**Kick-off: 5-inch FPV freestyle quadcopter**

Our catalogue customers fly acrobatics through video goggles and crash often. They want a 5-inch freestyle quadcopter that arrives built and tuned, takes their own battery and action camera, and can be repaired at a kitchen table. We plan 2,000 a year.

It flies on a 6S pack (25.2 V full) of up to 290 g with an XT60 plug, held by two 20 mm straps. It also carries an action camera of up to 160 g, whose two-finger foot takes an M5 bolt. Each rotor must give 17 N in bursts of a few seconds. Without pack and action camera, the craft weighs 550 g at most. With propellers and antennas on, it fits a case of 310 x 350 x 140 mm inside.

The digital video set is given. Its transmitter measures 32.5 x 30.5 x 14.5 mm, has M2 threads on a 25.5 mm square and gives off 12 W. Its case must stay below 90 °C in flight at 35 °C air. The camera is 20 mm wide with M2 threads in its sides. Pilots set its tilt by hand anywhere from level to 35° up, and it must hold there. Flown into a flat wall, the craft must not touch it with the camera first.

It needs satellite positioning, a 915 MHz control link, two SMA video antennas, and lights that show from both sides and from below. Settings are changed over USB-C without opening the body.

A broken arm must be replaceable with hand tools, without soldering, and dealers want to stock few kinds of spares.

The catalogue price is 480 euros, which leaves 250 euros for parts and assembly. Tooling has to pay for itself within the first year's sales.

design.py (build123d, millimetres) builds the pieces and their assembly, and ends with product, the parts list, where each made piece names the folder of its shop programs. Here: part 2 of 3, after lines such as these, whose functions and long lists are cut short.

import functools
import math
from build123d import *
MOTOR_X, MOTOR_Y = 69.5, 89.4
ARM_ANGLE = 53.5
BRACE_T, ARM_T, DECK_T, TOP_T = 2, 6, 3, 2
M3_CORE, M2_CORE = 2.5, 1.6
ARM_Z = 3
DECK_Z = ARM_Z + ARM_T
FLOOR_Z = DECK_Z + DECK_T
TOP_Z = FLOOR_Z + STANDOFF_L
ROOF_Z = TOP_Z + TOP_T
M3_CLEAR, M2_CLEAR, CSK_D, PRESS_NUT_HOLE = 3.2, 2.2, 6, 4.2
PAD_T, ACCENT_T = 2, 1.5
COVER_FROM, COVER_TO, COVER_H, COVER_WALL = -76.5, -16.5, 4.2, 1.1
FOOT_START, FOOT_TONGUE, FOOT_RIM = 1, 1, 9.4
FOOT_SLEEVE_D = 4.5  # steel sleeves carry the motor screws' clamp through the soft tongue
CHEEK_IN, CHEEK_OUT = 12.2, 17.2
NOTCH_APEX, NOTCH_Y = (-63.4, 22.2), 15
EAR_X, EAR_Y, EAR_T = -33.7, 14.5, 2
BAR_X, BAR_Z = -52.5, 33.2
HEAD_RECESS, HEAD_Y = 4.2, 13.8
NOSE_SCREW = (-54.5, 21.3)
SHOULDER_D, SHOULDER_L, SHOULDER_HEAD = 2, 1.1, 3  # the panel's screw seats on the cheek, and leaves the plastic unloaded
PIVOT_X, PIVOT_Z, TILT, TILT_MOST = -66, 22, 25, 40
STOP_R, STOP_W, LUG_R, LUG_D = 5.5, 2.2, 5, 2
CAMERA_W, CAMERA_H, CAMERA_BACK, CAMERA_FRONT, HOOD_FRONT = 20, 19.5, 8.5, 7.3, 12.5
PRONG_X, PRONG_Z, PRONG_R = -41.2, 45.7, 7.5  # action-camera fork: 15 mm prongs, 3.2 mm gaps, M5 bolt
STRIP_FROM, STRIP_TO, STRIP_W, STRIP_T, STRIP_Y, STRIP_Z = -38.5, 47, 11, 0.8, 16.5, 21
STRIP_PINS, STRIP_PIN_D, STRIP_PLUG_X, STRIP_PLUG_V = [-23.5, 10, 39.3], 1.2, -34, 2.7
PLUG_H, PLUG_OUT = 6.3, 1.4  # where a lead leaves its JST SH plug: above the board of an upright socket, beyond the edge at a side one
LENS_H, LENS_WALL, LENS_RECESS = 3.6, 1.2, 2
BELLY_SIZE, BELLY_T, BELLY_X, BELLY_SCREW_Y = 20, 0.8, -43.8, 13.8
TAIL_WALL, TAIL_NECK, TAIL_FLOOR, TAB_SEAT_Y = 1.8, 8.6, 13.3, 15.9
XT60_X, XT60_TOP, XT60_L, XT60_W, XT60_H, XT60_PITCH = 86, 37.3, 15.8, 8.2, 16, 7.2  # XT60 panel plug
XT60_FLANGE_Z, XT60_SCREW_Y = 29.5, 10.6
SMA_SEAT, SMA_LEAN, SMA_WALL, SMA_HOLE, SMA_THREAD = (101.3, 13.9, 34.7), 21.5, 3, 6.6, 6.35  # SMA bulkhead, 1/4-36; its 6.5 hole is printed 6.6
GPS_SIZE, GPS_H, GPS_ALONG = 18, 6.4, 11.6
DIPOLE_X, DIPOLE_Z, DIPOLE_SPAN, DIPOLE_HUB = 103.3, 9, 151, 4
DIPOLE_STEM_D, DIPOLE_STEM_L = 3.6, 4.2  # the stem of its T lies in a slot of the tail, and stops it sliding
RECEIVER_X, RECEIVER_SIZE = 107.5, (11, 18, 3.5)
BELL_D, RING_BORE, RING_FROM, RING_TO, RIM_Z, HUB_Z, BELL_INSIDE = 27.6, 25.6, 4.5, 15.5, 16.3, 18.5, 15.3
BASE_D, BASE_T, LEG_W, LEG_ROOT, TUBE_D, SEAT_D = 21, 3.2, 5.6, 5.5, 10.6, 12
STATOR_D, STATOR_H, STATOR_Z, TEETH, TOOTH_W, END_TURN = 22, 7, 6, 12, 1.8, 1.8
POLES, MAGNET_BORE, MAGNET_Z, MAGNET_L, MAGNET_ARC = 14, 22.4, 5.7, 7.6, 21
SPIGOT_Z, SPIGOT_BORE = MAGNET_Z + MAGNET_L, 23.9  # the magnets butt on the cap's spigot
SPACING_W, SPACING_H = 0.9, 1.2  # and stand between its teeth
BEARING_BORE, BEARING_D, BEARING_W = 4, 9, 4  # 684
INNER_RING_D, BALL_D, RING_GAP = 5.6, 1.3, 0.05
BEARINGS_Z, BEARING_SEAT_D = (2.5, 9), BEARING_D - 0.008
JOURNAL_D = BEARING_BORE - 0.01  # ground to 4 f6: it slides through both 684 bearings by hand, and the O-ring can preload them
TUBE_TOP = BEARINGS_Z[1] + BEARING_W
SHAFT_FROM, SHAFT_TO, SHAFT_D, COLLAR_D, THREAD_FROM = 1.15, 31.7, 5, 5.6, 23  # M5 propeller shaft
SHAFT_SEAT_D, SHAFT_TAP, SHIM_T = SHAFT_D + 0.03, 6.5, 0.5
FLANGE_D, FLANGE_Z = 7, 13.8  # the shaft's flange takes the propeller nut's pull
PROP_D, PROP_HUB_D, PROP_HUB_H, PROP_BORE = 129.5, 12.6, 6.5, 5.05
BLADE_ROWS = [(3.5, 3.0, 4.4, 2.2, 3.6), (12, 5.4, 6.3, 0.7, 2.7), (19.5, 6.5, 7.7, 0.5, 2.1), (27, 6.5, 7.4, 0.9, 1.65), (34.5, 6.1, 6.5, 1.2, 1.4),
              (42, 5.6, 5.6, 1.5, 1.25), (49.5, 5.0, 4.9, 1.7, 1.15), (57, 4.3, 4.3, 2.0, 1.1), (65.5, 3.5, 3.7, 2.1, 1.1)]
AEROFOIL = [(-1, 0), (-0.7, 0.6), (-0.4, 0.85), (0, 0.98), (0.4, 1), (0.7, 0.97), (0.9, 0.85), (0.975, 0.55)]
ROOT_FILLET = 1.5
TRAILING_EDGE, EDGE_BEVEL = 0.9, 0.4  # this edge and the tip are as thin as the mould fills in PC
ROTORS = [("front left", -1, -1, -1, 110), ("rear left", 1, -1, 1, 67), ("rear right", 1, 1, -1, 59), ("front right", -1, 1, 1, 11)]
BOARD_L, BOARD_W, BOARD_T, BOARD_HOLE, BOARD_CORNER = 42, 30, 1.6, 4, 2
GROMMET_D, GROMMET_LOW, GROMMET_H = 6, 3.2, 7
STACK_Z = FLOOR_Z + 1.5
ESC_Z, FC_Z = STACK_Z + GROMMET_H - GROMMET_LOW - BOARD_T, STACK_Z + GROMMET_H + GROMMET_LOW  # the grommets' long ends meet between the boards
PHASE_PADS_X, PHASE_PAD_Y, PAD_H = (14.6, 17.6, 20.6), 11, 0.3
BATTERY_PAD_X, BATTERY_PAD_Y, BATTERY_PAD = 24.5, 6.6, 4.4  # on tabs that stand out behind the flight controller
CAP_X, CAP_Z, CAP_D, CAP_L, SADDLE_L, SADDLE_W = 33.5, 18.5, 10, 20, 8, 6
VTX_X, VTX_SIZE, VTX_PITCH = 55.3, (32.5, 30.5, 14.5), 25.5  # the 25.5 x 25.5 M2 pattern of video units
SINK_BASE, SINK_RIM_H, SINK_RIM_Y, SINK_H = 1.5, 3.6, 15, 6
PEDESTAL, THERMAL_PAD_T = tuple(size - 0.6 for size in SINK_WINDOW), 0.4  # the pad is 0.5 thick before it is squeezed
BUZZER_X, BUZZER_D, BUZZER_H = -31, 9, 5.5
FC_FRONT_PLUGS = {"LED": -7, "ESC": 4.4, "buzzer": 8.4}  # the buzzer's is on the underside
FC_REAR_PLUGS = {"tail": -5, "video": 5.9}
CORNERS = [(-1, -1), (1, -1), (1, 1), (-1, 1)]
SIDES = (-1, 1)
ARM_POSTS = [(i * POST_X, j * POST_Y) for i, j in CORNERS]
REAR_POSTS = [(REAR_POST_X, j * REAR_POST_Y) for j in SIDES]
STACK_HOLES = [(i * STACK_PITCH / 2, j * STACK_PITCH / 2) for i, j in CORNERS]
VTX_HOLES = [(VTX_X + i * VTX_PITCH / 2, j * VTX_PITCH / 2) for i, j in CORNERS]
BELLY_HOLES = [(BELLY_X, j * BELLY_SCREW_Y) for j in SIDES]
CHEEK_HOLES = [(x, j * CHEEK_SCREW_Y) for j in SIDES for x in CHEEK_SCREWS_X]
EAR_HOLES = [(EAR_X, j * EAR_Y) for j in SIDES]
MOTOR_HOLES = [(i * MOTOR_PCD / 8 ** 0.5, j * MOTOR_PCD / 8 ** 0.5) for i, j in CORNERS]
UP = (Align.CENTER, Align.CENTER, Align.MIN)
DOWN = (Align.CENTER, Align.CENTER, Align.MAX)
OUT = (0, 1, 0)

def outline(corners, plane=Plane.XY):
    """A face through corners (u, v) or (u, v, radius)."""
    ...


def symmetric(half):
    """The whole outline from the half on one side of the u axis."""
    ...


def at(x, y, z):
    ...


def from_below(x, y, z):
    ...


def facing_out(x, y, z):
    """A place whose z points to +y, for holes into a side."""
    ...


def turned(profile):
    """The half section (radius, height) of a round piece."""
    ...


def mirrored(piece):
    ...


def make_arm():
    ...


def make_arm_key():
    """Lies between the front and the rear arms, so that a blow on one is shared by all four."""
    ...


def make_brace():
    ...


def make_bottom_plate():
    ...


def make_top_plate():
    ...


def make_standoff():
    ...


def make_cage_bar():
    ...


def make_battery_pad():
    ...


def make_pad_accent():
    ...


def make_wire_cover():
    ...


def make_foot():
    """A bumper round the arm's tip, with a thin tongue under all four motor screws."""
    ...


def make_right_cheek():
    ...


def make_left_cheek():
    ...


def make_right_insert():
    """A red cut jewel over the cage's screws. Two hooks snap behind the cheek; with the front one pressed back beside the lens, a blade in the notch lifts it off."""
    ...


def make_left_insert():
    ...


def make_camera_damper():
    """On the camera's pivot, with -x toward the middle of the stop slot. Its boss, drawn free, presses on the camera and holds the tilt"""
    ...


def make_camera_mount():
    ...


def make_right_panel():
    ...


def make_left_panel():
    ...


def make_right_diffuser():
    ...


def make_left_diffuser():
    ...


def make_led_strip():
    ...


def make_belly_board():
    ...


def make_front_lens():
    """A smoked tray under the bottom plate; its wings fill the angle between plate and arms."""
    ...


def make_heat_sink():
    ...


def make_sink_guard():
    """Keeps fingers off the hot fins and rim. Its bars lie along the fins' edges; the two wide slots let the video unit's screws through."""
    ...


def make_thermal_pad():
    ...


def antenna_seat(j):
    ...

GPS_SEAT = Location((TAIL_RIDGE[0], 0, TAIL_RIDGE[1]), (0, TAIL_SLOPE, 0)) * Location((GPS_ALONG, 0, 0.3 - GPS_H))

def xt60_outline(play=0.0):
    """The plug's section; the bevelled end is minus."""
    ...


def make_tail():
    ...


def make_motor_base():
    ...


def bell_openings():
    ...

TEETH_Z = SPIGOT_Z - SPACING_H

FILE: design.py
BELL_PROFILE = [(SHAFT_D / 2, HUB_Z), (PROP_HUB_D / 2, HUB_Z), (12.4, RIM_Z + 0.3), (BELL_D / 2 - 0.3, RIM_Z), (BELL_D / 2, RIM_Z - 0.3), (BELL_D / 2, RING_TO),
                (RING_BORE / 2 + 0.02, RING_TO), (RING_BORE / 2 + 0.02, SPIGOT_Z + 0.3), (RING_BORE / 2 - 0.1, SPIGOT_Z), (RING_BORE / 2 - 0.1, TEETH_Z),
                (SPIGOT_BORE / 2, TEETH_Z), (SPIGOT_BORE / 2, BELL_INSIDE), (SHAFT_D / 2, BELL_INSIDE)]


def magnet_notch():
    """The room for one magnet between two teeth, about the x axis"""
    half = math.radians(180 / POLES)
    sides = [(r * math.cos(half) + SPACING_W / 2 * math.sin(half), r * math.sin(half) - SPACING_W / 2 * math.cos(half)) for r in (9.8, 14.8)]
    return outline(symmetric(sides), Plane.XY.offset(TEETH_Z))


def make_bell_cap():
    with BuildPart() as cap:
        revolve(turned(BELL_PROFILE), Axis.Z)
        extrude(bell_openings(), HUB_Z, mode=Mode.SUBTRACT)
        extrude([magnet_notch().rotate(Axis.Z, 360 / POLES * k) for k in range(POLES)], SPACING_H, mode=Mode.SUBTRACT)
    return cap.part


def make_flux_ring():
    """Each finished rotor is balanced to G6.3, with epoxy putty in the skirt below the magnets"""
    with BuildPart() as ring:
        with Locations((0, 0, RING_FROM)):
            Cylinder(BELL_D / 2, RING_TO - RING_FROM, align=UP)
        chamfer(ring.edges().filter_by(GeomType.CIRCLE).sort_by(Axis.Z)[0], 0.3)
        Hole(RING_BORE / 2)
    return ring.part


def make_motor_shaft():
    journal, seat, thread = JOURNAL_D / 2, SHAFT_SEAT_D / 2, SHAFT_D / 2
    with BuildPart() as shaft:
        revolve(turned([(0, SHAFT_FROM), (journal - 0.15, SHAFT_FROM), (journal, SHAFT_FROM + 0.15), (journal, TUBE_TOP), (COLLAR_D / 2, TUBE_TOP),
                        (COLLAR_D / 2, FLANGE_Z), (FLANGE_D / 2, FLANGE_Z), (FLANGE_D / 2, BELL_INSIDE), (seat, BELL_INSIDE), (seat, HUB_Z - 0.4),
                        (thread, HUB_Z - 0.2), (thread, SHAFT_TO - 0.5), (thread - 0.5, SHAFT_TO), (0, SHAFT_TO)]), Axis.Z)
        with Locations((0, 0, SHAFT_FROM)):
            Cylinder(1.5, SHAFT_TAP, align=UP, mode=Mode.SUBTRACT)  # M3
        with Locations((0, 0, SHAFT_TO)):
            Hole(M3_CORE / 2)
    return shaft.part


def camber(row, t):
    """A point of the blade's mean line, t from -1 at the trailing to 1 at the leading edge."""
    radius, half, leading, trailing, _ = row
    return Vector(radius, half * t, trailing + (leading - trailing) * (t + 1) / 2 + 0.09 * half * (1 - t * t))


def blade_section(row):
    """One curve from the trailing edge over the back, round the nose and along the face."""
    def half(t, share):
        return Vector(0, 0, row[4] * share + TRAILING_EDGE * (1 - share) * (t <= 0)) / 2

    back, face = ([camber(row, t) + half(t, share) * way for t, share in AEROFOIL] for way in (1, -1))
    face[0] += (face[1] - face[0]).normalized() * EDGE_BEVEL
    from_nose = [math.sqrt(1 - t) for t, _ in AEROFOIL]
    curve = Edge.make_spline([*back, camber(row, 1), *reversed(face)], parameters=[*(-s for s in from_nose), 0, *reversed(from_nose)])
    return Face(Wire([curve, Edge.make_line(face[0], back[0])]))


@functools.cache
def make_ccw_propeller():
    tip, hub, middle = PROP_D / 2, PROP_HUB_D / 2, PROP_HUB_H / 2
    with BuildPart() as blade:
        loft([blade_section(row) for row in BLADE_ROWS])
        extrude(outline([(tip - 3.5, -6), (tip - 0.1, -2.4, 2), (tip - 0.3, 2.6, 4), (tip - 9, 6), (tip + 5, 6), (tip + 5, -6)]), 10, mode=Mode.SUBTRACT)
    with BuildPart() as propeller:
        revolve(turned([(0, -middle), (hub - 0.12, -middle), (hub, middle), (hub - 0.12, 3 * middle), (0, 3 * middle)]).rotate(Axis.Z, 60), Axis.Z)
        with PolarLocations(0, 3):
            add(blade.part)
        fillet(propeller.edges(Select.NEW).filter_by(GeomType.BSPLINE), ROOT_FILLET)
        Cylinder(hub + ROOT_FILLET, PROP_HUB_H, align=DOWN, mode=Mode.SUBTRACT)
        Hole(PROP_BORE / 2)
        with Locations((0, 0, PROP_HUB_H)):
            Cylinder(hub + ROOT_FILLET, PROP_HUB_H, align=UP, mode=Mode.SUBTRACT)
            with PolarLocations(4.4, 3, start_angle=60):
                Cone(0.7, 0.8, 4, align=DOWN, mode=Mode.SUBTRACT)
    return propeller.part


def make_cw_propeller():
    return mirrored(make_ccw_propeller())


def saddle_outline():
    """A vee block on which the capacitor lies"""
    root, half = CAP_Z - FLOOR_Z - CAP_D / 2 / math.cos(math.radians(30)), SADDLE_L / 2
    return [(-half, 0, 0.6), (half, 0, 0.6), (half, root + half * math.tan(math.radians(30)), 0.6), (0, root, CAP_D / 2), (-half, root + half * math.tan(math.radians(30)), 0.6)]


def make_capacitor_saddle():
    with BuildPart() as saddle:
        extrude(outline(saddle_outline()), SADDLE_W)
    return saddle.part


# ================================================================ bought parts
def screw(d, length, head, key, depth):
    """head: its outline (radius, height) from the shank outward and up."""
    top = head[-1][1]
    with BuildPart() as piece:
        revolve(turned([(0, -length), (d * 0.4, -length), (d / 2, d * 0.1 - length), *head, (0, top)]), Axis.Z)
        with BuildSketch(Plane.XY.offset(top)):
            RegularPolygon(key / 2, 6, major_radius=False)
        extrude(amount=-depth, mode=Mode.SUBTRACT)
    return piece.part


def button_screw(length):
    return screw(3, length, [(1.5, 0), (2.85, 0), (2.85, 0.3), (2.3, 1.3, 2), (1.2, 1.65)], 2, 1.1)


def small_button_screw(length):
    return screw(2, length, [(1, 0), (1.75, 0), (1.75, 0.3), (1.45, 1, 1), (0.8, 1.2)], 1.3, 0.8)


def countersunk_screw(length):
    return screw(3, length, [(1.5, 1.5 - CSK_D / 2), (CSK_D / 2, 0)], 2, 1.2)


def cap_screw(length):
    return screw(2, length, [(1, 0), (1.9, 0), (1.9, 1.85), (1.75, 2)], 1.5, 1)


def shoulder_screw():
    neck, head = SHOULDER_D / 2, SHOULDER_HEAD / 2
    return screw(1.6, SHOULDER_L + 3, [(0.8, -SHOULDER_L), (neck, -SHOULDER_L), (neck, 0), (head, 0), (head, 1.05), (head - 0.15, 1.2)], 1.3, 0.8)


def tapping_screw():
    with BuildPart() as piece:
        revolve(turned([(0, -6.5), (0.2, -6.5), (1.1, -4.7), (1.1, 0), (2.1, 0), (2.1, 1), (1.4, 1.8), (0, 1.8)]), Axis.Z)
        with Locations((0, 0, 1.8)):
            Box(2.2, 0.5, 2, mode=Mode.SUBTRACT)
            Box(0.5, 2.2, 2, mode=Mode.SUBTRACT)
    return piece.part


def hex_nut(d, flats, height):
    with BuildPart() as nut:
        with BuildSketch():
            RegularPolygon(flats / 2, 6, major_radius=False)
        extrude(amount=height)
        Hole(d / 2)
    return nut.part


def make_lens_nut():
    with BuildPart() as nut:
        add(hex_nut(2, 4, 1.6))
        with Locations((0, 0, 1.6)):
            Cone(1.9, 1.6, 0.6, align=UP)
        Hole(1)
    return nut.part


def sleeve(bore, outside, height):
    with BuildPart() as piece:
        Cylinder(outside / 2, height, align=UP)
        Hole(bore / 2)
    return piece.part


def round_part(profile):
    with BuildPart() as piece:
        revolve(turned(profile), Axis.Z)
    return piece.part


def ball_row(play=0.0):
    with BuildPart() as row:
        with Locations((0, 0, BEARING_W / 2)):
            Torus((BEARING_BORE + BEARING_D) / 4, BALL_D / 2 + play)
    return row.part


def make_inner_ring():
    """The balls run in its groove, and locate it along the shaft."""
    balls = ball_row(RING_GAP)
    with BuildPart() as ring:
        Cylinder(INNER_RING_D / 2, BEARING_W, align=UP)
        Hole(BEARING_BORE / 2)
        add(balls, mode=Mode.SUBTRACT)
    return ring.part


def make_outer_ring():
    """Its shields, and its balls as one row, are drawn with it"""
    balls = ball_row()
    with BuildPart() as ring:
        Cylinder(BEARING_D / 2, BEARING_W, align=UP)
        Hole(INNER_RING_D / 2 + RING_GAP)
        add(balls)
    return ring.part


def make_propeller_nut():
    with BuildPart() as nut:
        revolve(turned([(0, 0), (5.4, 0), (5.4, 0.8), (3.8, 1.7), (3.8, 6.2, 1), (0, 6.2)]), Axis.Z)
        with BuildSketch(Plane.XY.offset(0.8)):
            RegularPolygon(4, 6, major_radius=False)
        extrude(amount=3.6)
        Hole(SHAFT_D / 2)
    return nut.part


def make_o_ring():
    """Squeezed between shim and screw head, it preloads the bearings."""
    with BuildPart() as ring:
        Torus(2.5, 0.5)
    return ring.part


def make_stator():
    with BuildPart() as stator:
        with BuildSketch():
            Circle(STATOR_D / 2)
            Circle(STATOR_D / 2 - 0.7, mode=Mode.SUBTRACT)
            with PolarLocations(STATOR_D / 2, TEETH, start_angle=180 / TEETH):
                Rectangle(3, 1.1, mode=Mode.SUBTRACT)
            with PolarLocations(8.3, TEETH):
                Rectangle(4.4, TOOTH_W)
            Circle(6.6)
            Circle(TUBE_D / 2 + 0.02, mode=Mode.SUBTRACT)
        extrude(amount=STATOR_H)
    return stator.part


def make_winding():
    with BuildPart() as coil:
        for radius, width in ((6.8, 3.3), (9.9, 4.9)):
            with BuildSketch(Plane.YZ.offset(radius)):
                with Locations((0, STATOR_H / 2)):
                    RectangleRounded(width, STATOR_H + 2 * END_TURN, 1.5)
        loft()
        Box(30, TOOTH_W, STATOR_H, align=UP, mode=Mode.SUBTRACT)
    with BuildPart() as winding:
        revolve(turned([(7, -END_TURN - 0.3), (8.2, -END_TURN - 0.3), (8.2, -0.8), (7, -0.8)]), Axis.Z)  # the links between the coils
        with PolarLocations(0, TEETH):
            add(coil.part)
    return winding.part


def make_magnet():
    with BuildPart() as magnet:
        revolve(turned([(MAGNET_BORE / 2, 0), (RING_BORE / 2 - 0.03, 0), (RING_BORE / 2 - 0.03, MAGNET_L), (MAGNET_BORE / 2, MAGNET_L)]), Axis.Z, MAGNET_ARC)
    return magnet.part


CAMERA_THREADS = [(x, j) for j in SIDES for x in (0, -STOP_R)]


def make_camera():
    """Looks along -x from its pivot."""
    with BuildPart() as camera:
        with BuildSketch(Plane.YZ.offset(-CAMERA_FRONT)):
            RectangleRounded(CAMERA_W, CAMERA_H, 3.5)
        extrude(amount=CAMERA_FRONT + CAMERA_BACK)
        with BuildSketch(Plane.YZ.offset(-CAMERA_FRONT)):
            RectangleRounded(19.2, 19, 7)
        extrude(amount=CAMERA_FRONT - HOOD_FRONT)
        fillet(camera.faces().sort_by(Axis.X)[0].edges(), 1)
        with Locations(Location((-HOOD_FRONT, 0, 0), (0, -90, 0))):
            Cylinder(8.3, 0.3, align=UP)
            Cylinder(7.2, 0.6, align=UP)
            Cylinder(6.6, 3, mode=Mode.SUBTRACT)
        with Locations(*[Location((x, j * CAMERA_W / 2, 0), (-90 * j, 0, 0)) for x, j in CAMERA_THREADS]):
            Hole(1, 3)
    return camera.part


def make_camera_lens():
    with BuildPart() as lens:
        with BuildSketch(Plane.XZ):
            with BuildLine():
                Polyline((0, 1.6), (0, 0), (6.6, 0), (6.6, 0.6), (4.2, 0.6))
                RadiusArc((4.2, 0.6), (0, 1.6), -9.4)
            make_face()
        revolve(axis=Axis.Z)
    return lens.part


def make_speed_controller():
    """Every power lead is soldered from above: the motors' rise through plated notches, the battery's lie on the tabs."""
    end, waist = PHASE_PADS_X[-1] + 1.6, PHASE_PADS_X[0] - 1.5
    phases = [(i * x, j * PHASE_PAD_Y) for i, j in CORNERS for x in PHASE_PADS_X]
    with BuildPart() as esc:
        with BuildSketch():
            RectangleRounded(2 * waist, BOARD_W, BOARD_CORNER)
            Rectangle(2 * end, 2 * PHASE_PAD_Y)
        extrude(amount=BOARD_T)
        with Locations(*STACK_HOLES):
            Hole(BOARD_HOLE / 2)
        with GridLocations(4, 4.6, 3, 6):  # twenty-four power transistors
            Box(3.3, 3.3, 0.9, align=DOWN)
        with Locations((-10, 0), (10, 0)):
            with GridLocations(0, 4.1, 1, 3):
                Box(3.3, 3.3, 0.9, align=DOWN)
        with Locations((0, 0, BOARD_T)):
            with GridLocations(6.4, 8, 2, 4):  # a processor and a gate driver for each motor
                Box(4.6, 4.6, 0.9, align=UP)
            with Locations((2.8 - BOARD_L / 2, 0)):  # keyed socket, ten ways
                Box(4.3, 12, 2.9, align=UP)
            with Locations(*[(x, y - math.copysign(1.8, y)) for x, y in phases]):
                Box(2.2, 3.6, PAD_H, align=UP)
        with Locations(*phases):
            Hole(0.9)
        with Locations(*[(BATTERY_PAD_X, j * BATTERY_PAD_Y, BOARD_T / 2) for j in SIDES]):
            Box(2 * (BATTERY_PAD_X - end), BATTERY_PAD, BOARD_T + 2 * PAD_H)
    return esc.part


def make_flight_controller():
    with BuildPart() as board:
        with BuildSketch():
            RectangleRounded(BOARD_L, BOARD_W, BOARD_CORNER)
        extrude(amount=BOARD_T)
        with Locations(*STACK_HOLES):
            Hole(BOARD_HOLE / 2)
    return board.part


def make_grommet():
    neck, out = BOARD_HOLE / 2, GROMMET_D / 2
    return round_part([(1.5, 0), (out, 0, 0.5), (out, GROMMET_LOW), (neck, GROMMET_LOW), (neck, GROMMET_LOW + BOARD_T), (out, GROMMET_LOW + BOARD_T),
                       (out, GROMMET_H, 0.5), (1.5, GROMMET_H)])


def make_capacitor():
    """Lies along y; its legs are bent forward under the battery tabs, and soldered there before the board goes in."""
    pad, lift = BATTERY_PAD_X - 1 - CAP_X, ESC_Z - PAD_H - 0.4 - CAP_Z
    with BuildPart() as capacitor:
        Cylinder(CAP_D / 2, CAP_L - 2, rotation=(90, 0, 0))
        fillet(capacitor.edges().filter_by(GeomType.CIRCLE), 0.6)
        end = CAP_L / 2 - 0.3
        for legs in ([(-2.5, end - 2, 0), (-2.5, end, 0), (-5.6, end, 0), (-5.9, BATTERY_PAD_Y, lift), (pad, BATTERY_PAD_Y, lift)],
                     [(0, end - 2, -2.5), (0, end, -2.5), (-4.7, end, -5.2), (-4.7, -BATTERY_PAD_Y, -5.2), (-6, -BATTERY_PAD_Y, lift), (pad, -BATTERY_PAD_Y, lift)]):
            with BuildLine() as way:
                FilletPolyline(*legs, radius=0.6)
            with BuildSketch(Plane(legs[0], z_dir=OUT)):
                Circle(0.4)
            sweep(path=way.wire())
    return capacitor.part


def make_video_unit():
    with BuildPart() as unit:
        with BuildSketch():
            RectangleRounded(*VTX_SIZE[:2], 2)
        extrude(amount=VTX_SIZE[2])
        chamfer(unit.faces().sort_by(Axis.Z)[-1].edges(), 0.6)
        with Locations((0, 0, VTX_SIZE[2])):
            with GridLocations(0, 3, 1, 7):
                Box(24, 1.4, 1.6, mode=Mode.SUBTRACT)
        with GridLocations(VTX_PITCH, VTX_PITCH, 2, 2):
            Cylinder(1, 4, align=UP, mode=Mode.SUBTRACT)
    return unit.part


def make_xt60_body():
    flange = XT60_FLANGE_Z - (XT60_TOP - XT60_H)
    with BuildPart() as body:
        extrude(outline(xt60_outline()), XT60_H)
        with BuildSketch(Plane.XY.offset(flange)):
            RectangleRounded(XT60_W, 2 * XT60_SCREW_Y + 5, 2)
        extrude(amount=-2)
        extrude(outline(xt60_outline(-0.7), Plane.XY.offset(XT60_H)), -7.5, mode=Mode.SUBTRACT)
        with GridLocations(0, XT60_PITCH, 1, 2):
            Hole(1.75)
        with GridLocations(0, 2 * XT60_SCREW_Y, 1, 2):
            Hole(1.2)
    return body.part


def make_xt60_contact():
    return round_part([(1.4, -6.5), (2, -6.5), (2, 0), (1.75, 0), (1.75, XT60_H - 0.5, 0.5), (0.8, XT60_H - 0.5), (0.8, 11), (0, 11), (0, -2), (1.4, -2)])


def make_sma_jack():
    """z = 0 is its seat inside the tail."""
    with BuildPart() as jack:
        revolve(turned([(0, -7), (1.2, -7), (1.2, -4), (2.2, -4), (2.2, 0), (SMA_THREAD / 2, 0), (SMA_THREAD / 2, 12), (0, 12)]), Axis.Z)
        with BuildSketch():
            RegularPolygon(4, 6, major_radius=False)
        extrude(amount=-2)
    return jack.part


def make_sma_nut():
    with BuildPart() as nut:
        Cylinder(4.8, 0.6, align=UP)
        with BuildSketch():
            RegularPolygon(4, 6, major_radius=False)
        extrude(amount=2.2)
        Hole(SMA_THREAD / 2)
    return nut.part


PLUG_FROM, PLUG_TO, ANTENNA_L, ANTENNA_CAP = 5, 15, 92.4, 13.2


def make_antenna_plug():
    with BuildPart() as plug:
        with BuildSketch(Plane.XY.offset(PLUG_FROM + 3)):
            RegularPolygon(4, 6, major_radius=False)
        extrude(amount=PLUG_TO - PLUG_FROM - 3.6)
        with Locations((0, 0, PLUG_FROM)):
            Cylinder(3.8, PLUG_TO - PLUG_FROM, align=UP)
            Cylinder(SMA_THREAD / 2, 12 - SMA_WALL - PLUG_FROM, align=UP, mode=Mode.SUBTRACT)
    return plug.part


def make_antenna():
    cap = ANTENNA_CAP / 2
    return round_part([(0, PLUG_TO), (3.4, PLUG_TO), (3.4, 22), (2.7, 25), (2.7, 29.5), (1.9, 30), (1.9, 74.5), (3, 74.5), (3, 78), (cap - 1.3, 78), (cap, 80.2),
                       (cap - 0.2, ANTENNA_L, 1), (0, ANTENNA_L)])


def make_dipole():
    end, hub = DIPOLE_SPAN / 2, DIPOLE_HUB / 2
    half = [(hub, 19, 1), (0.65, 20), (0.65, end - 12), (1.3, end - 11), (1.3, end, 1), (0, end)]
    with BuildPart() as dipole:
        revolve(turned([*half, *((c[0], -c[1], *c[2:]) for c in reversed(half))]), Axis.Z)
        Cylinder(DIPOLE_STEM_D / 2, DIPOLE_STEM_L, rotation=(0, -90, 0), align=UP)
    return dipole.part


def make_gps_board():
    with BuildPart() as gps:
        Box(GPS_SIZE, GPS_SIZE, GPS_H - 0.1, align=UP)
        chamfer(gps.edges().filter_by(Axis.Z), 1)
        Box(4.3, 6, 1.5, align=DOWN)  # keyed socket
    return gps.part


def make_gps_patch():
    with BuildPart() as patch:
        Box(GPS_SIZE - 3.4, GPS_SIZE - 3.4, 0.1, align=UP)
        with Locations((-1.5, 0)):
            Cylinder(1.2, 0.5, align=UP)
    return patch.part


def make_receiver():
    with BuildPart() as receiver:
        Box(*RECEIVER_SIZE, align=UP)
        fillet(receiver.edges().filter_by(Axis.Y), 1)
    return receiver.part


def make_buzzer():
    return round_part([(0, 0), (BUZZER_D / 2, 0), (BUZZER_D / 2, BUZZER_H, 0.4), (1, BUZZER_H), (1, BUZZER_H - 1), (0, BUZZER_H - 1)])


# ================================================================ places
def from_side(x, y, z):
    """z of the piece points away from the craft's middle."""
    return Location((x, y, z), (-math.copysign(90, y), 0, 0))


def heading(i, j):
    return math.degrees(math.atan2(j * math.sin(math.radians(ARM_ANGLE)), i * math.cos(math.radians(ARM_ANGLE))))


PADS = [Location((i * MOTOR_X, j * MOTOR_Y, DECK_Z), (0, 0, heading(i, j))) for _, i, j, _, _ in ROTORS]
BELLS = [Location((i * MOTOR_X, j * MOTOR_Y, DECK_Z), (0, 0, blade)) for _, i, j, _, blade in ROTORS]
CAMERA = Location((PIVOT_X, 0, PIVOT_Z), (0, TILT, 0))
XT60_Z = XT60_TOP - XT60_H
VTX_FRONT, VTX_BACK, VTX_TOP = VTX_X - VTX_SIZE[0] / 2, VTX_X + VTX_SIZE[0] / 2, FLOOR_Z + VTX_SIZE[2]


# ================================================================ wiring
POWER = ["red", "black"]
LIGHTS, SERIAL = [*POWER, *POWER, "green"], [*POWER, "white", "yellow"]
X, Y, Z, BACK_X, BACK_Y, BACK_Z = (1, 0, 0), (0, 1, 0), (0, 0, 1), (-1, 0, 0), (0, -1, 0), (0, 0, -1)


def lead(d, finish, *stops):
    """stops: (point, direction) on the frame, or (point, direction, body)."""
    return {"d": d, "finish": finish, "through": [[s[2] if len(s) > 2 else "frame", [round(v, 2) for v in s[0]], [round(v, 3) for v in Vector(s[1]).normalized()]] for s in stops]}


def bundle(colours, *stops):
    """The cores of a signal lead, 30 AWG, laid round one way."""
    radius, across, cores = 0.36 / math.sin(math.pi / len(colours)), Vector(1, 2, 3), [[] for _ in colours]
    for point, direction in stops:
        along = Vector(direction).normalized()
        across = (across - along * across.dot(along)).normalized()
        for k, core in enumerate(cores):
            core.append((Vector(point) + across.rotate(Axis((0, 0, 0), along), 360 * k / len(cores)) * radius, along))
    return [lead(0.7, f"{colour} plastic", *core) for colour, core in zip(colours, cores)]


def phase_wire(i, j, k):
    """From the winding, under the cover and over the bottom plate's edge to its pad; 20 AWG."""
    inward = Vector(-i, 0, 0) * math.cos(math.radians(ARM_ANGLE)) + Vector(0, -j, 0) * math.sin(math.radians(ARM_ANGLE))
    across = Vector(-inward.Y, inward.X, 0) * (i * j * (k - 1) * 1.85)

    def along(distance, height):
        return Vector(i * MOTOR_X, j * MOTOR_Y, DECK_Z + height) + inward * distance + across

    pad_x, low, bend = i * PHASE_PADS_X[k], FLOOR_Z + 1.1, 5.3
    return lead(1.7, "black rubber", (along(7.6, 3.05), inward), (along(-COVER_FROM - 60, 1), inward), (along(-COVER_FROM - 0.5, 1.3), inward),
                ((pad_x + i * 0.5, j * 19.6, low), (-i * 0.3, -j, 0.1)), ((pad_x, j * (PHASE_PAD_Y + bend), low), (0, -j, 0)), ((pad_x, j * PHASE_PAD_Y, low + bend), Z))

def battery_lead(j, finish):
    """12 AWG, from the plug's solder cup through the tail's neck, over the video unit and the capacitor, and down onto its tab."""
    high = VTX_TOP + 2.7
    return lead(4, finish, ((XT60_X - 2.4, j * XT60_PITCH / 2, XT60_Z - 6), (-0.6, j * 0.03, 0.8)), ((77.2, j * 4.1, 24.2), (-0.6, j * 0.08, 0.8)), ((67, j * 6, high), (-1, j * 0.23, 0)),
                ((52, j * 11.2, high), (-1, j * 0.12, 0)), ((40, j * 11.2, high), (-1, -j * 0.12, 0)), ((32.4, j * 9.6, 26.8), (-0.8, -j * 0.24, -0.6)),
                ((BATTERY_PAD_X - 0.7, j * BATTERY_PAD_Y, ESC_Z + BOARD_T + PAD_H + 1.9), (-0.8, -j * 0.26, -0.7)))


def stack_wire(k, colour):
    y, middle = 4.5 - k, FC_FRONT_PLUGS["ESC"] / 2
    low, radius = FC_PLUG_Z - FC_Z + ESC_Z, (FC_Z - ESC_Z) / 2
    return lead(0.8, f"{colour} plastic", ((-FC_PLUG_X, y, low), BACK_X), ((-FC_PLUG_X - radius - 0.6, y + middle, low + radius), (0, 0.75, 1)), ((-FC_PLUG_X, y + 2 * middle, FC_PLUG_Z), X))


def pigtail(j):
    seat = antenna_seat(j)
    return lead(1.2, "grey plastic", (seat.origin - seat.z_dir * (SMA_WALL + 7), -seat.z_dir), ((90.5, j * 7.5, 19.3), BACK_X), ((VTX_BACK, j * 7.5, 19.3), BACK_X))


def over_video_unit(y, plug_y):
    """Between the battery leads and below the strap's way, to one half of the tail socket."""
    high = VTX_TOP + 1.1
    return [((VTX_BACK - 1.5, y, high), BACK_X), ((VTX_FRONT + 3, y - 1.5, high), (-1, -0.1, 0)), ((FC_PLUG_X, FC_REAR_PLUGS["tail"] + plug_y, FC_PLUG_Z), BACK_X)]


FC_PLUG_X, FC_PLUG_Z = BOARD_L / 2 + PLUG_OUT, FC_Z + BOARD_T + 1.5
STRIP_BACK = STRIP_Y - STRIP_T - PLUG_H
VTX_PLUG_Z = VTX_TOP - 1.6
CAMERA_AXIS = Vector(math.cos(math.radians(TILT)), 0, -math.sin(math.radians(TILT)))


def steps(*copies, way=None, travel=None):
    """Copies that go in together."""
    return {"put": list(copies), **({"from": list(way), "travel": travel} if way else {})}


def each(name, first, last=None):
    return [f"{name}-{n}" for n in (range(first, last + 1) if last else range(1, first + 1))]


def motor_steps(n):
    return [{"group": f"bell {n}", "steps": [
                steps(f"Bell cap-{n}"), steps(f"Motor shaft-{n}", way=BACK_Z, travel=22), steps(f"Rotor ring-{n}", way=BACK_Z, travel=18),
                steps(*each("Rotor magnet", POLES * n - POLES + 1, POLES * n), way=BACK_Z, travel=15)]},
            {"group": f"motor {n}", "steps": [
                steps(f"Motor base-{n}"), steps(f"Bearing outer ring-{2 * n - 1}", f"Bearing inner ring-{2 * n - 1}", way=BACK_Z, travel=10),
                steps(f"Bearing outer ring-{2 * n}", f"Bearing inner ring-{2 * n}", way=Z, travel=8), steps(f"Motor stator-{n}", f"Motor winding-{n}", way=Z, travel=12),
                steps(f"@bell {n}", way=Z, travel=18), steps(f"Shaft shim-{n}", way=BACK_Z, travel=6), steps(f"Shaft O-ring-{n}", way=BACK_Z, travel=6),
                steps(f"Shaft screw-{n}", way=BACK_Z, travel=10)]},
            steps(f"@motor {n}", way=Z, travel=10), steps(f"Foot-{n}", way=BACK_Z, travel=12), steps(*each("Foot sleeve", 4 * n - 3, 4 * n), way=BACK_Z, travel=6),
            steps(*each("Motor screw", 4 * n - 3, 4 * n), way=BACK_Z, travel=15)]


def panel_steps(n, name, j):
    return [{"group": f"{name} side", "steps": [steps(f"{name} panel-1"), steps(f"{name} diffuser-1", way=(0, -j, 0), travel=15), steps(f"LED strip-{n}", way=(0, -j, 0), travel=15)]},
            steps(f"@{name} side", way=(0, j, 0), travel=20), steps(f"Panel screw-{n}", way=(0, j, 0), travel=10)]


def jack_steps(n, j):
    axis = antenna_seat(j).z_dir
    return [{"put": [f"SMA jack-{n}"], "path": [list(axis * -13), [0, -j * 3, -4], [-8, 0, 0], [0, 0, -28]]}, steps(f"SMA nut-{n}", way=axis, travel=12)]


def male(d, pitch, start, length):
    return [{"male": True, "d": d, "pitch": pitch, "from": [0, 0, -start], "to": [0, 0, -length]}]


def female(d, pitch, start, end):
    return {"male": False, "d": d, "pitch": pitch, "from": list(start), "to": list(end)}


def made(folder, material, finish, **more):
    return {"folder": folder, "material": material, "finish": finish, **more}


def bought(name, material, finish, grams, **more):
    return {"bought": name, "material": material, "finish": finish, "grams": grams, **more}


CARBON, ALLOY, BLACK, RED, STEEL = "phenolic laminate", "aluminium 7075-T6", "#1c1d21 plastic", "#d4142e plastic", "blackened steel"
STATOR = "wound stator 2207, 12 slots, for a brushless motor of 1960 rpm/V, 25.2 V 45 A"
CAMERA_UNIT = "digital FPV camera 20 mm, powered through its coax"
XT60 = "XT60E-M panel plug 60 A"
ANTENNA = "video antenna 5.8 GHz LHCP with SMA plug"
GPS = "GPS module M10 18 x 18 with ceramic patch, 5 V 0.2 W"

if __name__ == "__main__":
    arm, standoff, cover, foot, damper, grommet = make_arm(), make_standoff(), make_wire_cover(), make_foot(), make_camera_damper(), make_grommet()
    base, cap, ring, shaft = make_motor_base(), make_bell_cap(), make_flux_ring(), make_motor_shaft()
    stator, winding, magnet, o_ring, propeller_nut = make_stator(), make_winding(), make_magnet(), make_o_ring(), make_propeller_nut()
    inner_ring, outer_ring, shim = make_inner_ring(), make_outer_ring(), sleeve(4.05, 5.6, SHIM_T)
    cw, ccw, strip = make_cw_propeller(), make_ccw_propeller(), make_led_strip()
    press_nut = round_part([(1.5, -0.9), (PRESS_NUT_HOLE / 2, -0.9), (PRESS_NUT_HOLE / 2, 0), (3.15, 0), (3.15, 1.5), (1.5, 1.5)])
    m3x5, m3x8, m3x10 = button_screw(5), button_screw(8), button_screw(10)
    csk8, csk16, csk30 = countersunk_screw(8), countersunk_screw(16), countersunk_screw(30)
    small8, tapping, panel_screw, m2x6, m2x8 = small_button_screw(8), tapping_screw(), shoulder_screw(), cap_screw(6), cap_screw(8)
    m2_nut, m3_nut, foot_sleeve = make_lens_nut(), hex_nut(3, 5.5, 2.4), sleeve(M3_CLEAR, FOOT_SLEEVE_D, FOOT_TONGUE)
    contact, jack, sma_nut, plug, antenna = make_xt60_contact(), make_sma_jack(), make_sma_nut(), make_antenna_plug(), make_antenna()
    seats = [antenna_seat(j).location for j in SIDES]
    assembly = Compound(children=[
        at(0, 0, DECK_Z) * make_bottom_plate(),  # Bottom plate-1
        *[pad * (at(0, 0, -ARM_T) if i == j else from_below(0, 0, 0)) * arm for pad, (i, j) in zip(PADS, CORNERS)],  # Arm
        at(0, 0, ARM_Z) * make_arm_key(),  # Arm key-1
        from_below(0, 0, ARM_Z) * make_brace(),  # Brace-1
        *[at(x, y, FLOOR_Z) * press_nut for x, y in STACK_HOLES],  # Press nut
        *[from_below(x, y, ARM_Z - BRACE_T) * csk30 for x, y in STACK_HOLES],  # Stack screw
        *[from_below(x, y, ARM_Z - BRACE_T) * csk16 for x, y in ARM_POSTS],  # Arm screw
        *[at(x, y, FLOOR_Z) * standoff for x, y in ARM_POSTS + REAR_POSTS],  # Standoff
        *[from_below(x, y, DECK_Z) * m3x8 for x, y in REAR_POSTS],  # Tail screw
        at(0, 0, TOP_Z) * make_top_plate(),  # Top plate-1
        *[at(x, y, ROOF_Z) * csk8 for x, y in ARM_POSTS + REAR_POSTS if x > 0],  # Top screw
        *[at(x, y, ROOF_Z) * csk8 for x, y in ARM_POSTS if x < 0],  # Front top screw
        at(0, 0, ROOF_Z) * make_battery_pad(),  # Battery pad-1
        at(0, 0, ROOF_Z) * make_pad_accent(),  # Pad accent-1
        *[pad * cover for pad in PADS],  # Wire cover
        *[pad * at(0, 0, -DECK_Z) * foot for pad in PADS],  # Foot
        *[pad * from_below(x, y, -ARM_T) * foot_sleeve for pad in PADS for x, y in MOTOR_HOLES],  # Foot sleeve
        *[pad * from_below(x, y, -ARM_T - FOOT_TONGUE) * m3x10 for pad in PADS for x, y in MOTOR_HOLES],  # Motor screw
        *[pad * base for pad in PADS],  # Motor base
        *[pad * at(0, 0, STATOR_Z) * stator for pad in PADS],  # Motor stator
        *[pad * at(0, 0, STATOR_Z) * winding for pad in PADS],  # Motor winding
        *[pad * at(0, 0, z) * outer_ring for pad in PADS for z in BEARINGS_Z],  # Bearing outer ring
        *[bell * at(0, 0, z) * inner_ring for bell in BELLS for z in BEARINGS_Z],  # Bearing inner ring
        *[bell * shaft for bell in BELLS],  # Motor shaft
        *[bell * cap for bell in BELLS],  # Bell cap
        *[bell * ring for bell in BELLS],  # Rotor ring
        *[bell * Location((0, 0, MAGNET_Z), (0, 0, 360 / POLES * k - MAGNET_ARC / 2)) * magnet for bell in BELLS for k in range(POLES)],  # Rotor magnet
        *[bell * at(0, 0, BEARINGS_Z[0] - SHIM_T) * shim for bell in BELLS],  # Shaft shim
        *[bell * at(0, 0, (SHAFT_FROM + BEARINGS_Z[0] - SHIM_T) / 2) * o_ring for bell in BELLS],  # Shaft O-ring
        *[bell * from_below(0, 0, SHAFT_FROM) * m3x5 for bell in BELLS],  # Shaft screw
        *[bell * at(0, 0, HUB_Z) * cw for bell, rotor in zip(BELLS, ROTORS) if rotor[3] < 0],  # Propeller CW
        *[bell * at(0, 0, HUB_Z) * ccw for bell, rotor in zip(BELLS, ROTORS) if rotor[3] > 0],  # Propeller CCW
        *[bell * at(0, 0, HUB_Z + PROP_HUB_H) * propeller_nut for bell in BELLS],  # Propeller nut
        at(0, 0, 0) * make_left_cheek(),  # Left cheek-1
        at(0, 0, 0) * make_right_cheek(),  # Right cheek-1
        at(0, 0, 0) * make_left_insert(),  # Left insert-1
        at(0, 0, 0) * make_right_insert(),  # Right insert-1
        *[from_below(x, y, DECK_Z) * small8 for x, y in CHEEK_HOLES],  # Cheek screw
        facing_out(BAR_X, -CHEEK_IN, BAR_Z) * make_cage_bar(),  # Cage bar-1
        *[from_side(BAR_X, j * HEAD_Y, BAR_Z) * m2x6 for j in SIDES],  # Bar screw
        at(0, 0, 0) * make_camera_mount(),  # Action camera mount-1
        *[at(x, y, ROOF_Z + EAR_T) * m3x8 for x, y in EAR_HOLES],  # Mount screw
        *[Location((PIVOT_X, 0, PIVOT_Z), (0, TILT_MOST / 2, 0)) * from_side(0, j * CAMERA_W / 2, 0) * damper for j in SIDES],  # Camera damper
        CAMERA * make_camera(),  # Camera-1
        CAMERA * Location((1.5 - HOOD_FRONT, 0, 0), (0, -90, 0)) * make_camera_lens(),  # Camera lens-1
        *[CAMERA * from_side(x, j * HEAD_Y, 0) * m2x6 for x, j in CAMERA_THREADS],  # Camera screw
        at(0, 0, 0) * make_left_panel(),  # Left panel-1
        at(0, 0, 0) * make_right_panel(),  # Right panel-1
        at(0, 0, 0) * make_left_diffuser(),  # Left diffuser-1
        at(0, 0, 0) * make_right_diffuser(),  # Right diffuser-1
        *[from_side(0, j * (STRIP_Y - STRIP_T), STRIP_Z) * strip for j in SIDES],  # LED strip
        *[from_side(NOSE_SCREW[0], j * (NOTCH_Y + SHOULDER_L), NOSE_SCREW[1]) * panel_screw for j in SIDES],  # Panel screw
        at(0, 0, DECK_Z) * make_front_lens(),  # Front lens-1
        from_below(BELLY_X, 0, DECK_Z) * make_belly_board(),  # Belly LED board-1
        *[from_below(x, y, DECK_Z - LENS_H + LENS_RECESS) * m2x8 for x, y in BELLY_HOLES],  # Lens screw
        *[at(x, y, FLOOR_Z) * m2_nut for x, y in BELLY_HOLES],  # Lens nut
        *[place(x, y, STACK_Z + GROMMET_H) * grommet for place in (from_below, at) for x, y in STACK_HOLES],  # Grommet
        at(0, 0, ESC_Z) * make_speed_controller(),  # Speed controller-1
        at(0, 0, FC_Z) * make_flight_controller(),  # Flight controller-1
        *[at(x, y, STACK_Z + 2 * GROMMET_H) * m3_nut for x, y in STACK_HOLES],  # Stack nut
        at(CAP_X, 0, CAP_Z) * make_capacitor(),  # Capacitor-1
        Location((CAP_X, SADDLE_W / 2, FLOOR_Z), (90, 0, 0)) * make_capacitor_saddle(),  # Capacitor saddle-1
        at(BUZZER_X, 0, FLOOR_Z) * make_buzzer(),  # Buzzer-1
        at(VTX_X, 0, FLOOR_Z) * make_video_unit(),  # Video unit-1
        at(0, 0, FLOOR_Z - THERMAL_PAD_T) * make_thermal_pad(),  # Thermal pad-1
        at(0, 0, DECK_Z) * make_heat_sink(),  # Video heat sink-1
        at(0, 0, DECK_Z) * make_sink_guard(),  # Sink guard-1
        *[from_below(x, y, DECK_Z - SINK_BASE) * m2x8 for x, y in VTX_HOLES],  # Video screw
        at(0, 0, 0) * make_tail(),  # Tail-1
        at(XT60_X, 0, XT60_Z) * make_xt60_body(),  # XT60 body-1
        *[at(XT60_X, j * XT60_PITCH / 2, XT60_Z) * contact for j in SIDES],  # XT60 contact
        *[from_below(XT60_X, j * XT60_SCREW_Y, XT60_FLANGE_Z - 2) * tapping for j in SIDES],  # XT60 screw
        *[seat * at(0, 0, -SMA_WALL) * jack for seat in seats],  # SMA jack
        *[seat * sma_nut for seat in seats],  # SMA nut
        *[seat * plug for seat in seats],  # Antenna plug
        *[seat * antenna for seat in seats],  # Video antenna
        GPS_SEAT * make_gps_board(),  # GPS module-1
        GPS_SEAT * at(0, 0, GPS_H - 0.1) * make_gps_patch(),  # GPS patch-1
        at(RECEIVER_X, 0, TAIL_FLOOR) * make_receiver(),  # Receiver-1
        facing_out(DIPOLE_X, 0, DIPOLE_Z) * make_dipole(),  # Receiver dipole-1
    ])

    product = {
        "name": "5-inch FPV freestyle quadcopter",
        "yearly": 2000,
        "pieces": {
            "Bottom plate": made("bottom_plate", CARBON, "#232428 plastic"),
            "Top plate": made("top_plate", CARBON, "#2e2f35 plastic"),
            "Brace": made("brace", CARBON, "#232428 plastic"),
            "Arm": made("arm", CARBON, "#232428 plastic"),
            "Arm key": made("arm_key", CARBON, "#232428 plastic"),
            "Standoff": made("standoff", ALLOY, "black anodised"),
            "Cage bar": made("cage_bar", ALLOY, "black anodised"),
            "Left cheek": made("left_cheek", ALLOY, "#3b3f4a anodised"),
            "Right cheek": made("right_cheek", ALLOY, "#3b3f4a anodised"),
            "Left insert": made("left_insert", "PC", "#b8262a plastic"),
            "Right insert": made("right_insert", "PC", "#b8262a plastic"),
            "Camera damper": made("camera_damper", "silicone", "black rubber"),
            "Action camera mount": made("camera_mount", "TPU", BLACK),
            "Left panel": made("left_panel", "PC", "#22242b plastic"),
            "Right panel": made("right_panel", "PC", "#22242b plastic"),
            "Left diffuser": made("left_diffuser", "PC", "white plastic"),
            "Right diffuser": made("right_diffuser", "PC", "white plastic"),
            "Front lens": made("front_lens", "PC", "#26262c plastic"),
            "Video heat sink": made("heat_sink", "aluminium 6061-T6", "black anodised"),
            "Sink guard": made("sink_guard", "PA12", "#22242b plastic"),
            "Tail": made("tail", "PA12", "#22242b plastic"),
            "Battery pad": made("battery_pad", "rubber", "black rubber"),
            "Pad accent": made("pad_accent", "rubber", RED),
            "Capacitor saddle": made("capacitor_saddle", "rubber", "black rubber"),
            "Wire cover": made("wire_cover", "PC", BLACK),
            "Foot": made("foot", "TPU", "#dfe1ec plastic"),
            "Motor base": made("motor_base", ALLOY, "black anodised"),
            "Bell cap": made("bell_cap", ALLOY, "black anodised"),
            "Rotor ring": made("rotor_ring", "mild steel S235", "#2f3036 paint"),
            "Motor shaft": made("motor_shaft", "stainless steel 420", "stainless steel"),
            "Propeller CW": made("propeller_cw", "PC", RED),
            "Propeller CCW": made("propeller_ccw", "PC", RED),
            "LED strip": made("led_strip", "FR4", "white plastic"),
            "Belly LED board": made("belly_board", "FR4", "white plastic"),
            "Flight controller": made("flight_controller", "FR4", "black plastic"),
            "Motor stator": bought(STATOR, "electrical steel M270-35A", "steel", 7.5),
            "Motor winding": bought(STATOR, "copper", "copper", 6.5),
            "Rotor magnet": bought("arc magnet N52SH 7.6 x 4.4 x 1.6", "steel", "nickel", 0.39),
            "Bearing outer ring": {"bought": "BEARING 684"},
            "Bearing inner ring": {"bought": "BEARING 684"},
            "Shaft shim": bought("shim washer 4 x 5.6 x 0.5", "brass C260", "brass", 0.05),
            "Shaft O-ring": {"bought": "ORING 4x1"},
            "Shaft screw": bought("button socket screw ISO 7380, M3 x 5, with thread lock patch", "steel", "steel", 0.45, threads=male(3, 0.5, 0, 5)),
            # The other machine screws that go into tapped metal have dry thread lock patches too; no liquid one is used, since it cracks polycarbonate
            "Motor screw": {"bought": "ISO7380 M3x10", "finish": STEEL},
            "Foot sleeve": bought("steel spacer for M3, 3.2 x 4.5 x 1", "steel", STEEL, 0.06),
            "Tail screw": {"bought": "ISO7380 M3x8", "finish": STEEL},
            "Mount screw": {"bought": "ISO7380 M3x8", "finish": "chrome"},
            "Top screw": bought("countersunk socket screw DIN 7991, M3 x 8", "steel", "stainless steel", 0.45, threads=male(3, 0.5, 1.5, 8)),
            "Front top screw": bought("countersunk socket screw DIN 7991, M3 x 8", "steel", STEEL, 0.45, threads=male(3, 0.5, 1.5, 8)),
            "Arm screw": bought("countersunk socket screw DIN 7991, M3 x 16", "steel", STEEL, 0.85, threads=male(3, 0.5, 1.5, 16)),
            "Stack screw": bought("countersunk socket screw DIN 7991, M3 x 30, threaded to the head", "steel", STEEL, 1.5, threads=male(3, 0.5, 1.5, 30)),
            "Cheek screw": bought("button socket screw M2 x 8, class 10.9", "steel", STEEL, 0.22, threads=male(2, 0.4, 0, 8)),
            "Bar screw": {"bought": "ISO4762 M2x6", "finish": STEEL},
            "Camera screw": bought("socket cap screw ISO 4762, M2 x 6, with thread lock patch", "steel", STEEL, 0.25, threads=male(2, 0.4, 0, 6)),
            "Panel screw": bought("socket shoulder screw M1.6 x 3, shoulder 2 x 1.1", "steel", STEEL, 0.13, threads=male(1.6, 0.35, SHOULDER_L, SHOULDER_L + 3)),
            "Lens screw": {"bought": "ISO4762 M2x8", "finish": STEEL},
            "Video screw": {"bought": "ISO4762 M2x8", "finish": STEEL},
            "XT60 screw": {"bought": "TAPPING 2.2x6.5"},
            "Lens nut": {"bought": "ISO10511 M2"},
            "Press nut": {"bought": "CLINCH M3"},
            "Stack nut": bought("nylon hexagon nut M3", "PA6", BLACK, 0.06, threads=[female(3, 0.5, (0, 0, 2.4), (0, 0, 0))]),
            "Propeller nut": bought("flanged nylon-insert nut M5", "steel", STEEL, 1.6, threads=[female(5, 0.8, (0, 0, 6.2), (0, 0, 0))]),
            "Grommet": bought("stack grommet M3 for a 4 mm hole", "silicone", "yellow plastic", 0.15),
            "Thermal pad": bought("thermal pad 6 W/mK, 0.5 thick, cut to size", "silicone", "grey rubber", 0.4),
            "Speed controller": bought("four-channel brushless speed controller, 32 bit, 6S 25.2 V, 4 x 55 A, 20 x 20 holes", "FR4", "#1b2438 plastic", 14),
            "Capacitor": bought("low-ESR electrolytic capacitor 470 uF 50 V, 10 x 18, with sleeved legs", "aluminium", "#20306a plastic", 2.6),
            "Buzzer": bought("active buzzer 9 x 5.5, 5 V 30 mA", "ABS", BLACK, 0.8),
            "Video unit": bought("digital HD video transmitter, 9 V 12 W, metal case", "aluminium", "#55585e paint", 28,
                                 threads=[female(2, 0.4, (x - VTX_X, y, 0), (x - VTX_X, y, 4)) for x, y in VTX_HOLES]),
            "Camera": bought(CAMERA_UNIT, "aluminium", BLACK, 7.5, threads=[female(2, 0.4, (x, j * CAMERA_W / 2, 0), (x, j * (CAMERA_W / 2 - 3), 0)) for x, j in CAMERA_THREADS]),
            "Camera lens": bought(CAMERA_UNIT, "glass", "#0b0d12 plastic", 0.8),
            "XT60 body": bought(XT60, "PA6", "#0e0e10 plastic", 2.4),
            "XT60 contact": bought(XT60, "brass C360", "brass", 1.4),
            "SMA jack": bought("SMA bulkhead jack with U.FL pigtail", "brass C360", "brass", 3,
                               threads=[{"male": True, "d": SMA_THREAD, "pitch": 0.706, "from": [0, 0, 0], "to": [0, 0, 12]}]),
            "SMA nut": bought("SMA panel nut 1/4-36 with captive washer", "brass C360", "brass", 0.6, threads=[female(SMA_THREAD, 0.706, (0, 0, 2.2), (0, 0, 0))]),
            "Antenna plug": bought(ANTENNA, "brass C360", "#d8cfb4 paint", 2.6, threads=[female(SMA_THREAD, 0.706, (0, 0, PLUG_FROM), (0, 0, 12 - SMA_WALL))]),
            "Video antenna": bought(ANTENNA, "ABS", BLACK, 5),
            "GPS module": bought(GPS, "FR4", "#b98f7c plastic", 5.5),
            "GPS patch": bought(GPS, "silver", "white plastic", 0.2),
            "Receiver": bought("radio receiver 915 MHz in a sleeve, 5 V 0.5 W", "FR4", BLACK, 1.2),
            "Receiver dipole": bought("T dipole antenna 915 MHz", "PVC", BLACK, 3),
        },
        "bodies": {
            "frame": ["Bottom plate-1"],
            **{f"{name} rotor": [f"Motor shaft-{n}", f"Bell cap-{n}", f"Rotor ring-{n}", *each("Rotor magnet", POLES * n - POLES + 1, POLES * n),
                                 *each("Bearing inner ring", 2 * n - 1, 2 * n), f"Shaft shim-{n}", f"Shaft O-ring-{n}", f"Shaft screw-{n}",
                                 f"Propeller {'CCW' if sense > 0 else 'CW'}-{(n + 1) // 2}", f"Propeller nut-{n}"] for n, (name, _, _, sense, _) in enumerate(ROTORS, 1)},
            "camera": ["Camera-1", "Camera lens-1", *each("Camera screw", 4)],
        },
        "joins": [
            *[[nut, "Bottom plate-1", "press"] for nut in each("Press nut", 4)],
            ["Battery pad-1", "Top plate-1", "glue"], ["Pad accent-1", "Top plate-1", "glue"],
            *[join for n in range(1, 5) for join in (
                [f"Wire cover-{n}", f"Arm-{n}", "glue"], [f"Motor stator-{n}", f"Motor base-{n}", "glue"],
                [f"Bearing outer ring-{2 * n - 1}", f"Motor base-{n}", "press"], [f"Bearing outer ring-{2 * n}", f"Motor base-{n}", "press"],
                [f"Bell cap-{n}", f"Motor shaft-{n}", "press"], [f"Rotor ring-{n}", f"Bell cap-{n}", "press"],
                *[[m, f"Rotor ring-{n}", "glue"] for m in each("Rotor magnet", POLES * n - POLES + 1, POLES * n)])],
            *[join for n, name, posts in ((1, "Left", (1, 2, 5)), (2, "Right", (3, 4, 6))) for join in (
                [f"{name} insert-1", f"{name} cheek-1", "snap"], [f"{name} diffuser-1", f"{name} panel-1", "glue"], [f"LED strip-{n}", f"{name} diffuser-1", "glue"],
                ["Tail-1", f"Standoff-{posts[-1]}", "press"], *[[f"{name} panel-1", f"Standoff-{p}", "snap"] for p in posts])],
            ["Belly LED board-1", "Bottom plate-1", "glue"],
            ["Sink guard-1", "Video heat sink-1", "glue"],
            ["Capacitor-1", "Speed controller-1", "solder"], ["Capacitor-1", "Capacitor saddle-1", "glue"], ["Capacitor saddle-1", "Bottom plate-1", "glue"],
            ["Buzzer-1", "Bottom plate-1", "glue"], ["GPS module-1", "Tail-1", "glue"], ["Receiver-1", "Tail-1", "glue"], ["Receiver dipole-1", "Tail-1", "snap"],
        ],
        "joints": [
            *[{"name": name, "type": "hinge", "on": "frame", "moves": f"{name} rotor", "at": [i * MOTOR_X, j * MOTOR_Y, DECK_Z + STATOR_Z], "axis": [0, 0, 1]}
              for name, i, j, _, _ in ROTORS],
            {"name": "camera tilt", "type": "hinge", "on": "frame", "moves": "camera", "at": [PIVOT_X, 0, PIVOT_Z], "axis": [0, 1, 0],
             "range": [-TILT, TILT_MOST - TILT], "holds_by": ["Camera damper-1", "Camera-1"]},
        ],
        "stops": [{"joint": "camera tilt", "at": end, "between": ["Camera screw-2", "Left cheek-1"]} for end in (-TILT, TILT_MOST - TILT)],
        # 1960 rpm/V gives 4.87 mN m an ampere: 25 A lasting, 45 A peak; 30,000 rpm under the propeller
        "drives": [{"joint": rotor[0], "by": [f"Motor stator-{n}", f"Rotor ring-{n}"], "rated": 0.12, "peak": 0.22, "speed": 180000, "brake": False}
                   for n, rotor in enumerate(ROTORS, 1)],
        # The pilot's battery and straps are not drawn. A pack 79 long lies over both straps' slots, clear of the mount's screws and of a tilted action camera;
        # the loaded craft then balances 9 behind its middle, and the rear rotors carry 57% in hover
        "tools": [{"on": "Battery pad-1", "at": [32, 0, ROOF_Z + PAD_T], "payload_kg": 0.29},
                  {"on": "Action camera mount-1", "at": [PRONG_X, 0, PRONG_Z], "payload_kg": 0.16}],
        "balances": True,
        # Rails
        #   battery, 22.2 V (25.2 full), 15 A in hover, 60 A lasting and 180 A for seconds: XT60 plug, two 12 AWG leads, speed controller and capacitor;
        #       on to the flight controller by the ten-way lead, 1.5 A at most with the pack sagged to 18 V, on doubled contacts
        #   9 V, 1.5 A, converter on the flight controller: video unit by its six-core lead, on doubled contacts; the camera by the video unit's coax;
        #       switched off when the video unit gets too hot with the motors stopped
        #   5 V, 2 A, converter on the flight controller: 34 LEDs (1.2 A at full white, on doubled contacts) and buzzer;
        #       through a diode, or from USB, GPS and receiver
        #   3.3 V, 0.3 A, regulator on the flight controller: processor, gyro, barometer
        # Each motor has one 55 A channel of the speed controller and three 20 AWG wires; it is sensorless and brakes electrically.
        # GPS, receiver and video unit each have a serial port; the buzzer has a transistor. The LEDs share one data wire: left strip,
        # right strip, belly. The radio's arming switch stops the drives, and pulling the battery isolates them.
        # There is no fuse, which would drop the craft: the speed controller and both converters limit their current, and a flat clamp holds surges to 33 V.
        # Signal leads end in keyed JST SH plugs and coax in U.FL plugs; the cores are drawn from the plugs' backs, without their bodies
        "cables": [
            battery_lead(-1, "red rubber"), battery_lead(1, "black rubber"),
            *[phase_wire(i, j, k) for i, j in CORNERS for k in range(3)],
            *[stack_wire(k, colour) for k, colour in enumerate(["red", "red", "black", "black", *["white"] * 4, "yellow", "blue"])],
            *bundle(["red", *SERIAL, "black"], ((FC_PLUG_X, FC_REAR_PLUGS["video"], FC_PLUG_Z), X), ((31, 4.8, 26.6), (1, -0.12, -0.15)), ((VTX_FRONT, 4.6, VTX_PLUG_Z), X)),
            lead(2, "black rubber", (Vector(PIVOT_X, 0, PIVOT_Z) + CAMERA_AXIS * CAMERA_BACK, CAMERA_AXIS, "camera"), ((-45, -2.5, 22.5), (1, -0.1, 0.8)),
                 ((-28, -1.5, 30), (1, 0.1, 0)), ((22, 1.6, 30), X), ((VTX_FRONT, 1.8, VTX_PLUG_Z), X)),
            pigtail(-1), pigtail(1),
            *bundle(SERIAL, ((GPS_SEAT * at(-2.15, 0, -0.9)).position, (-1, 0, 0.1)), ((98, 0, 21), (-1, 0, -0.35)), ((84, 0, 19.6), BACK_X), ((78.4, 0.4, 23.6), (-0.5, 0.1, 1)),
                    *over_video_unit(1, 2)),
            *bundle(SERIAL, ((RECEIVER_X - RECEIVER_SIZE[0] / 2, -3, 15.4), BACK_X), ((91, 0, 17), BACK_X), ((82, 0, 17), BACK_X), ((75, -0.7, 22.5), (-0.25, -0.1, 1)),
                    *over_video_unit(-1.2, -2)),
            lead(1.1, "grey plastic", ((DIPOLE_X - DIPOLE_STEM_L, 0, DIPOLE_Z), BACK_X), ((95.5, 0.8, 12.6), (0, 0.3, 1)), ((99.1, 2.3, 16.2), (1, 0.15, 0)),
                 ((RECEIVER_X - RECEIVER_SIZE[0] / 2, 2.5, 16.2), X)),
            *bundle(POWER, ((-FC_PLUG_X, FC_FRONT_PLUGS["buzzer"], FC_Z - 1.5), BACK_X), ((-28, 7.8, 21.8), (-1, -0.5, -0.2)), ((BUZZER_X + 0.5, 3.5, FLOOR_Z + BUZZER_H), BACK_Z)),
            *bundle(LIGHTS, ((-FC_PLUG_X, FC_FRONT_PLUGS["LED"], FC_PLUG_Z), BACK_X), ((-30, -5.4, 24.8), (-1, 0, -0.3)),
                    ((STRIP_PLUG_X, -STRIP_BACK, STRIP_Z + STRIP_PLUG_V), BACK_Y)),
            *bundle(LIGHTS, ((STRIP_PLUG_X, -STRIP_BACK, STRIP_Z - STRIP_PLUG_V), Y), ((STRIP_PLUG_X - 0.6, 0, 19.6), Y), ((STRIP_PLUG_X, STRIP_BACK, STRIP_Z - STRIP_PLUG_V), Y)),
            *bundle(LIGHTS, ((STRIP_PLUG_X, STRIP_BACK, STRIP_Z + STRIP_PLUG_V), BACK_Y), ((-39, 3, 22.4), (-1, -0.55, -0.55)), ((BELLY_X, 0, DECK_Z + PLUG_H), BACK_Z)),
        ],
        "order": [
            steps("Bottom plate-1"), steps(*each("Press nut", 4), way=Z, travel=6), steps("Arm key-1", way=BACK_Z, travel=10),
            *[steps(a, way=BACK_Z, travel=10) for a in each("Arm", 4)], steps("Brace-1", way=BACK_Z, travel=10), steps(*each("Stack screw", 4), way=BACK_Z, travel=35),
            steps(*each("Arm screw", 4), way=BACK_Z, travel=20), steps(*each("Tail screw", 2), way=BACK_Z, travel=12), steps(*each("Standoff", 6), way=Z, travel=10),
            *[step for n in range(1, 5) for step in motor_steps(n)],
            {"group": "lower board", "steps": [steps("Speed controller-1"), steps(*each("Grommet", 4), way=BACK_Z, travel=8), steps("Capacitor-1", way=X, travel=12)]},
            steps("Capacitor saddle-1", way=Z, travel=25), steps("@lower board", way=Z, travel=25), steps("Buzzer-1", way=Z, travel=25),
            {"group": "sink", "steps": [steps("Video heat sink-1"), steps("Sink guard-1", way=BACK_Z, travel=10), steps("Thermal pad-1", way=Z, travel=5)]},
            steps("@sink", way=BACK_Z, travel=12),
            steps("Video unit-1", way=Z, travel=25), steps(*each("Video screw", 4), way=BACK_Z, travel=20),
            {"group": "tail", "steps": [
                steps("Tail-1"), *jack_steps(1, -1), *jack_steps(2, 1), {"put": ["Receiver-1"], "path": [[-19, 0, 0], [0, 0, -15]]},
                steps("XT60 body-1", *each("XT60 contact", 2), way=BACK_Z, travel=35), steps(*each("XT60 screw", 2), way=BACK_Z, travel=32),
                steps("GPS module-1", "GPS patch-1", way=Plane(GPS_SEAT).z_dir, travel=12), steps("Receiver dipole-1", way=BACK_Z, travel=8)]},
            steps("@tail", way=Z, travel=32),
            # The motors' and the battery's leads are soldered now, while the speed controller's top is open
            {"group": "upper board", "steps": [steps("Flight controller-1"), steps(*each("Grommet", 5, 8), way=Z, travel=8)]}, steps("@upper board", way=Z, travel=18),
            steps(*each("Stack nut", 4), way=Z, travel=10),
            steps("Belly LED board-1", way=BACK_Z, travel=12), steps("Front lens-1", way=BACK_Z, travel=12),
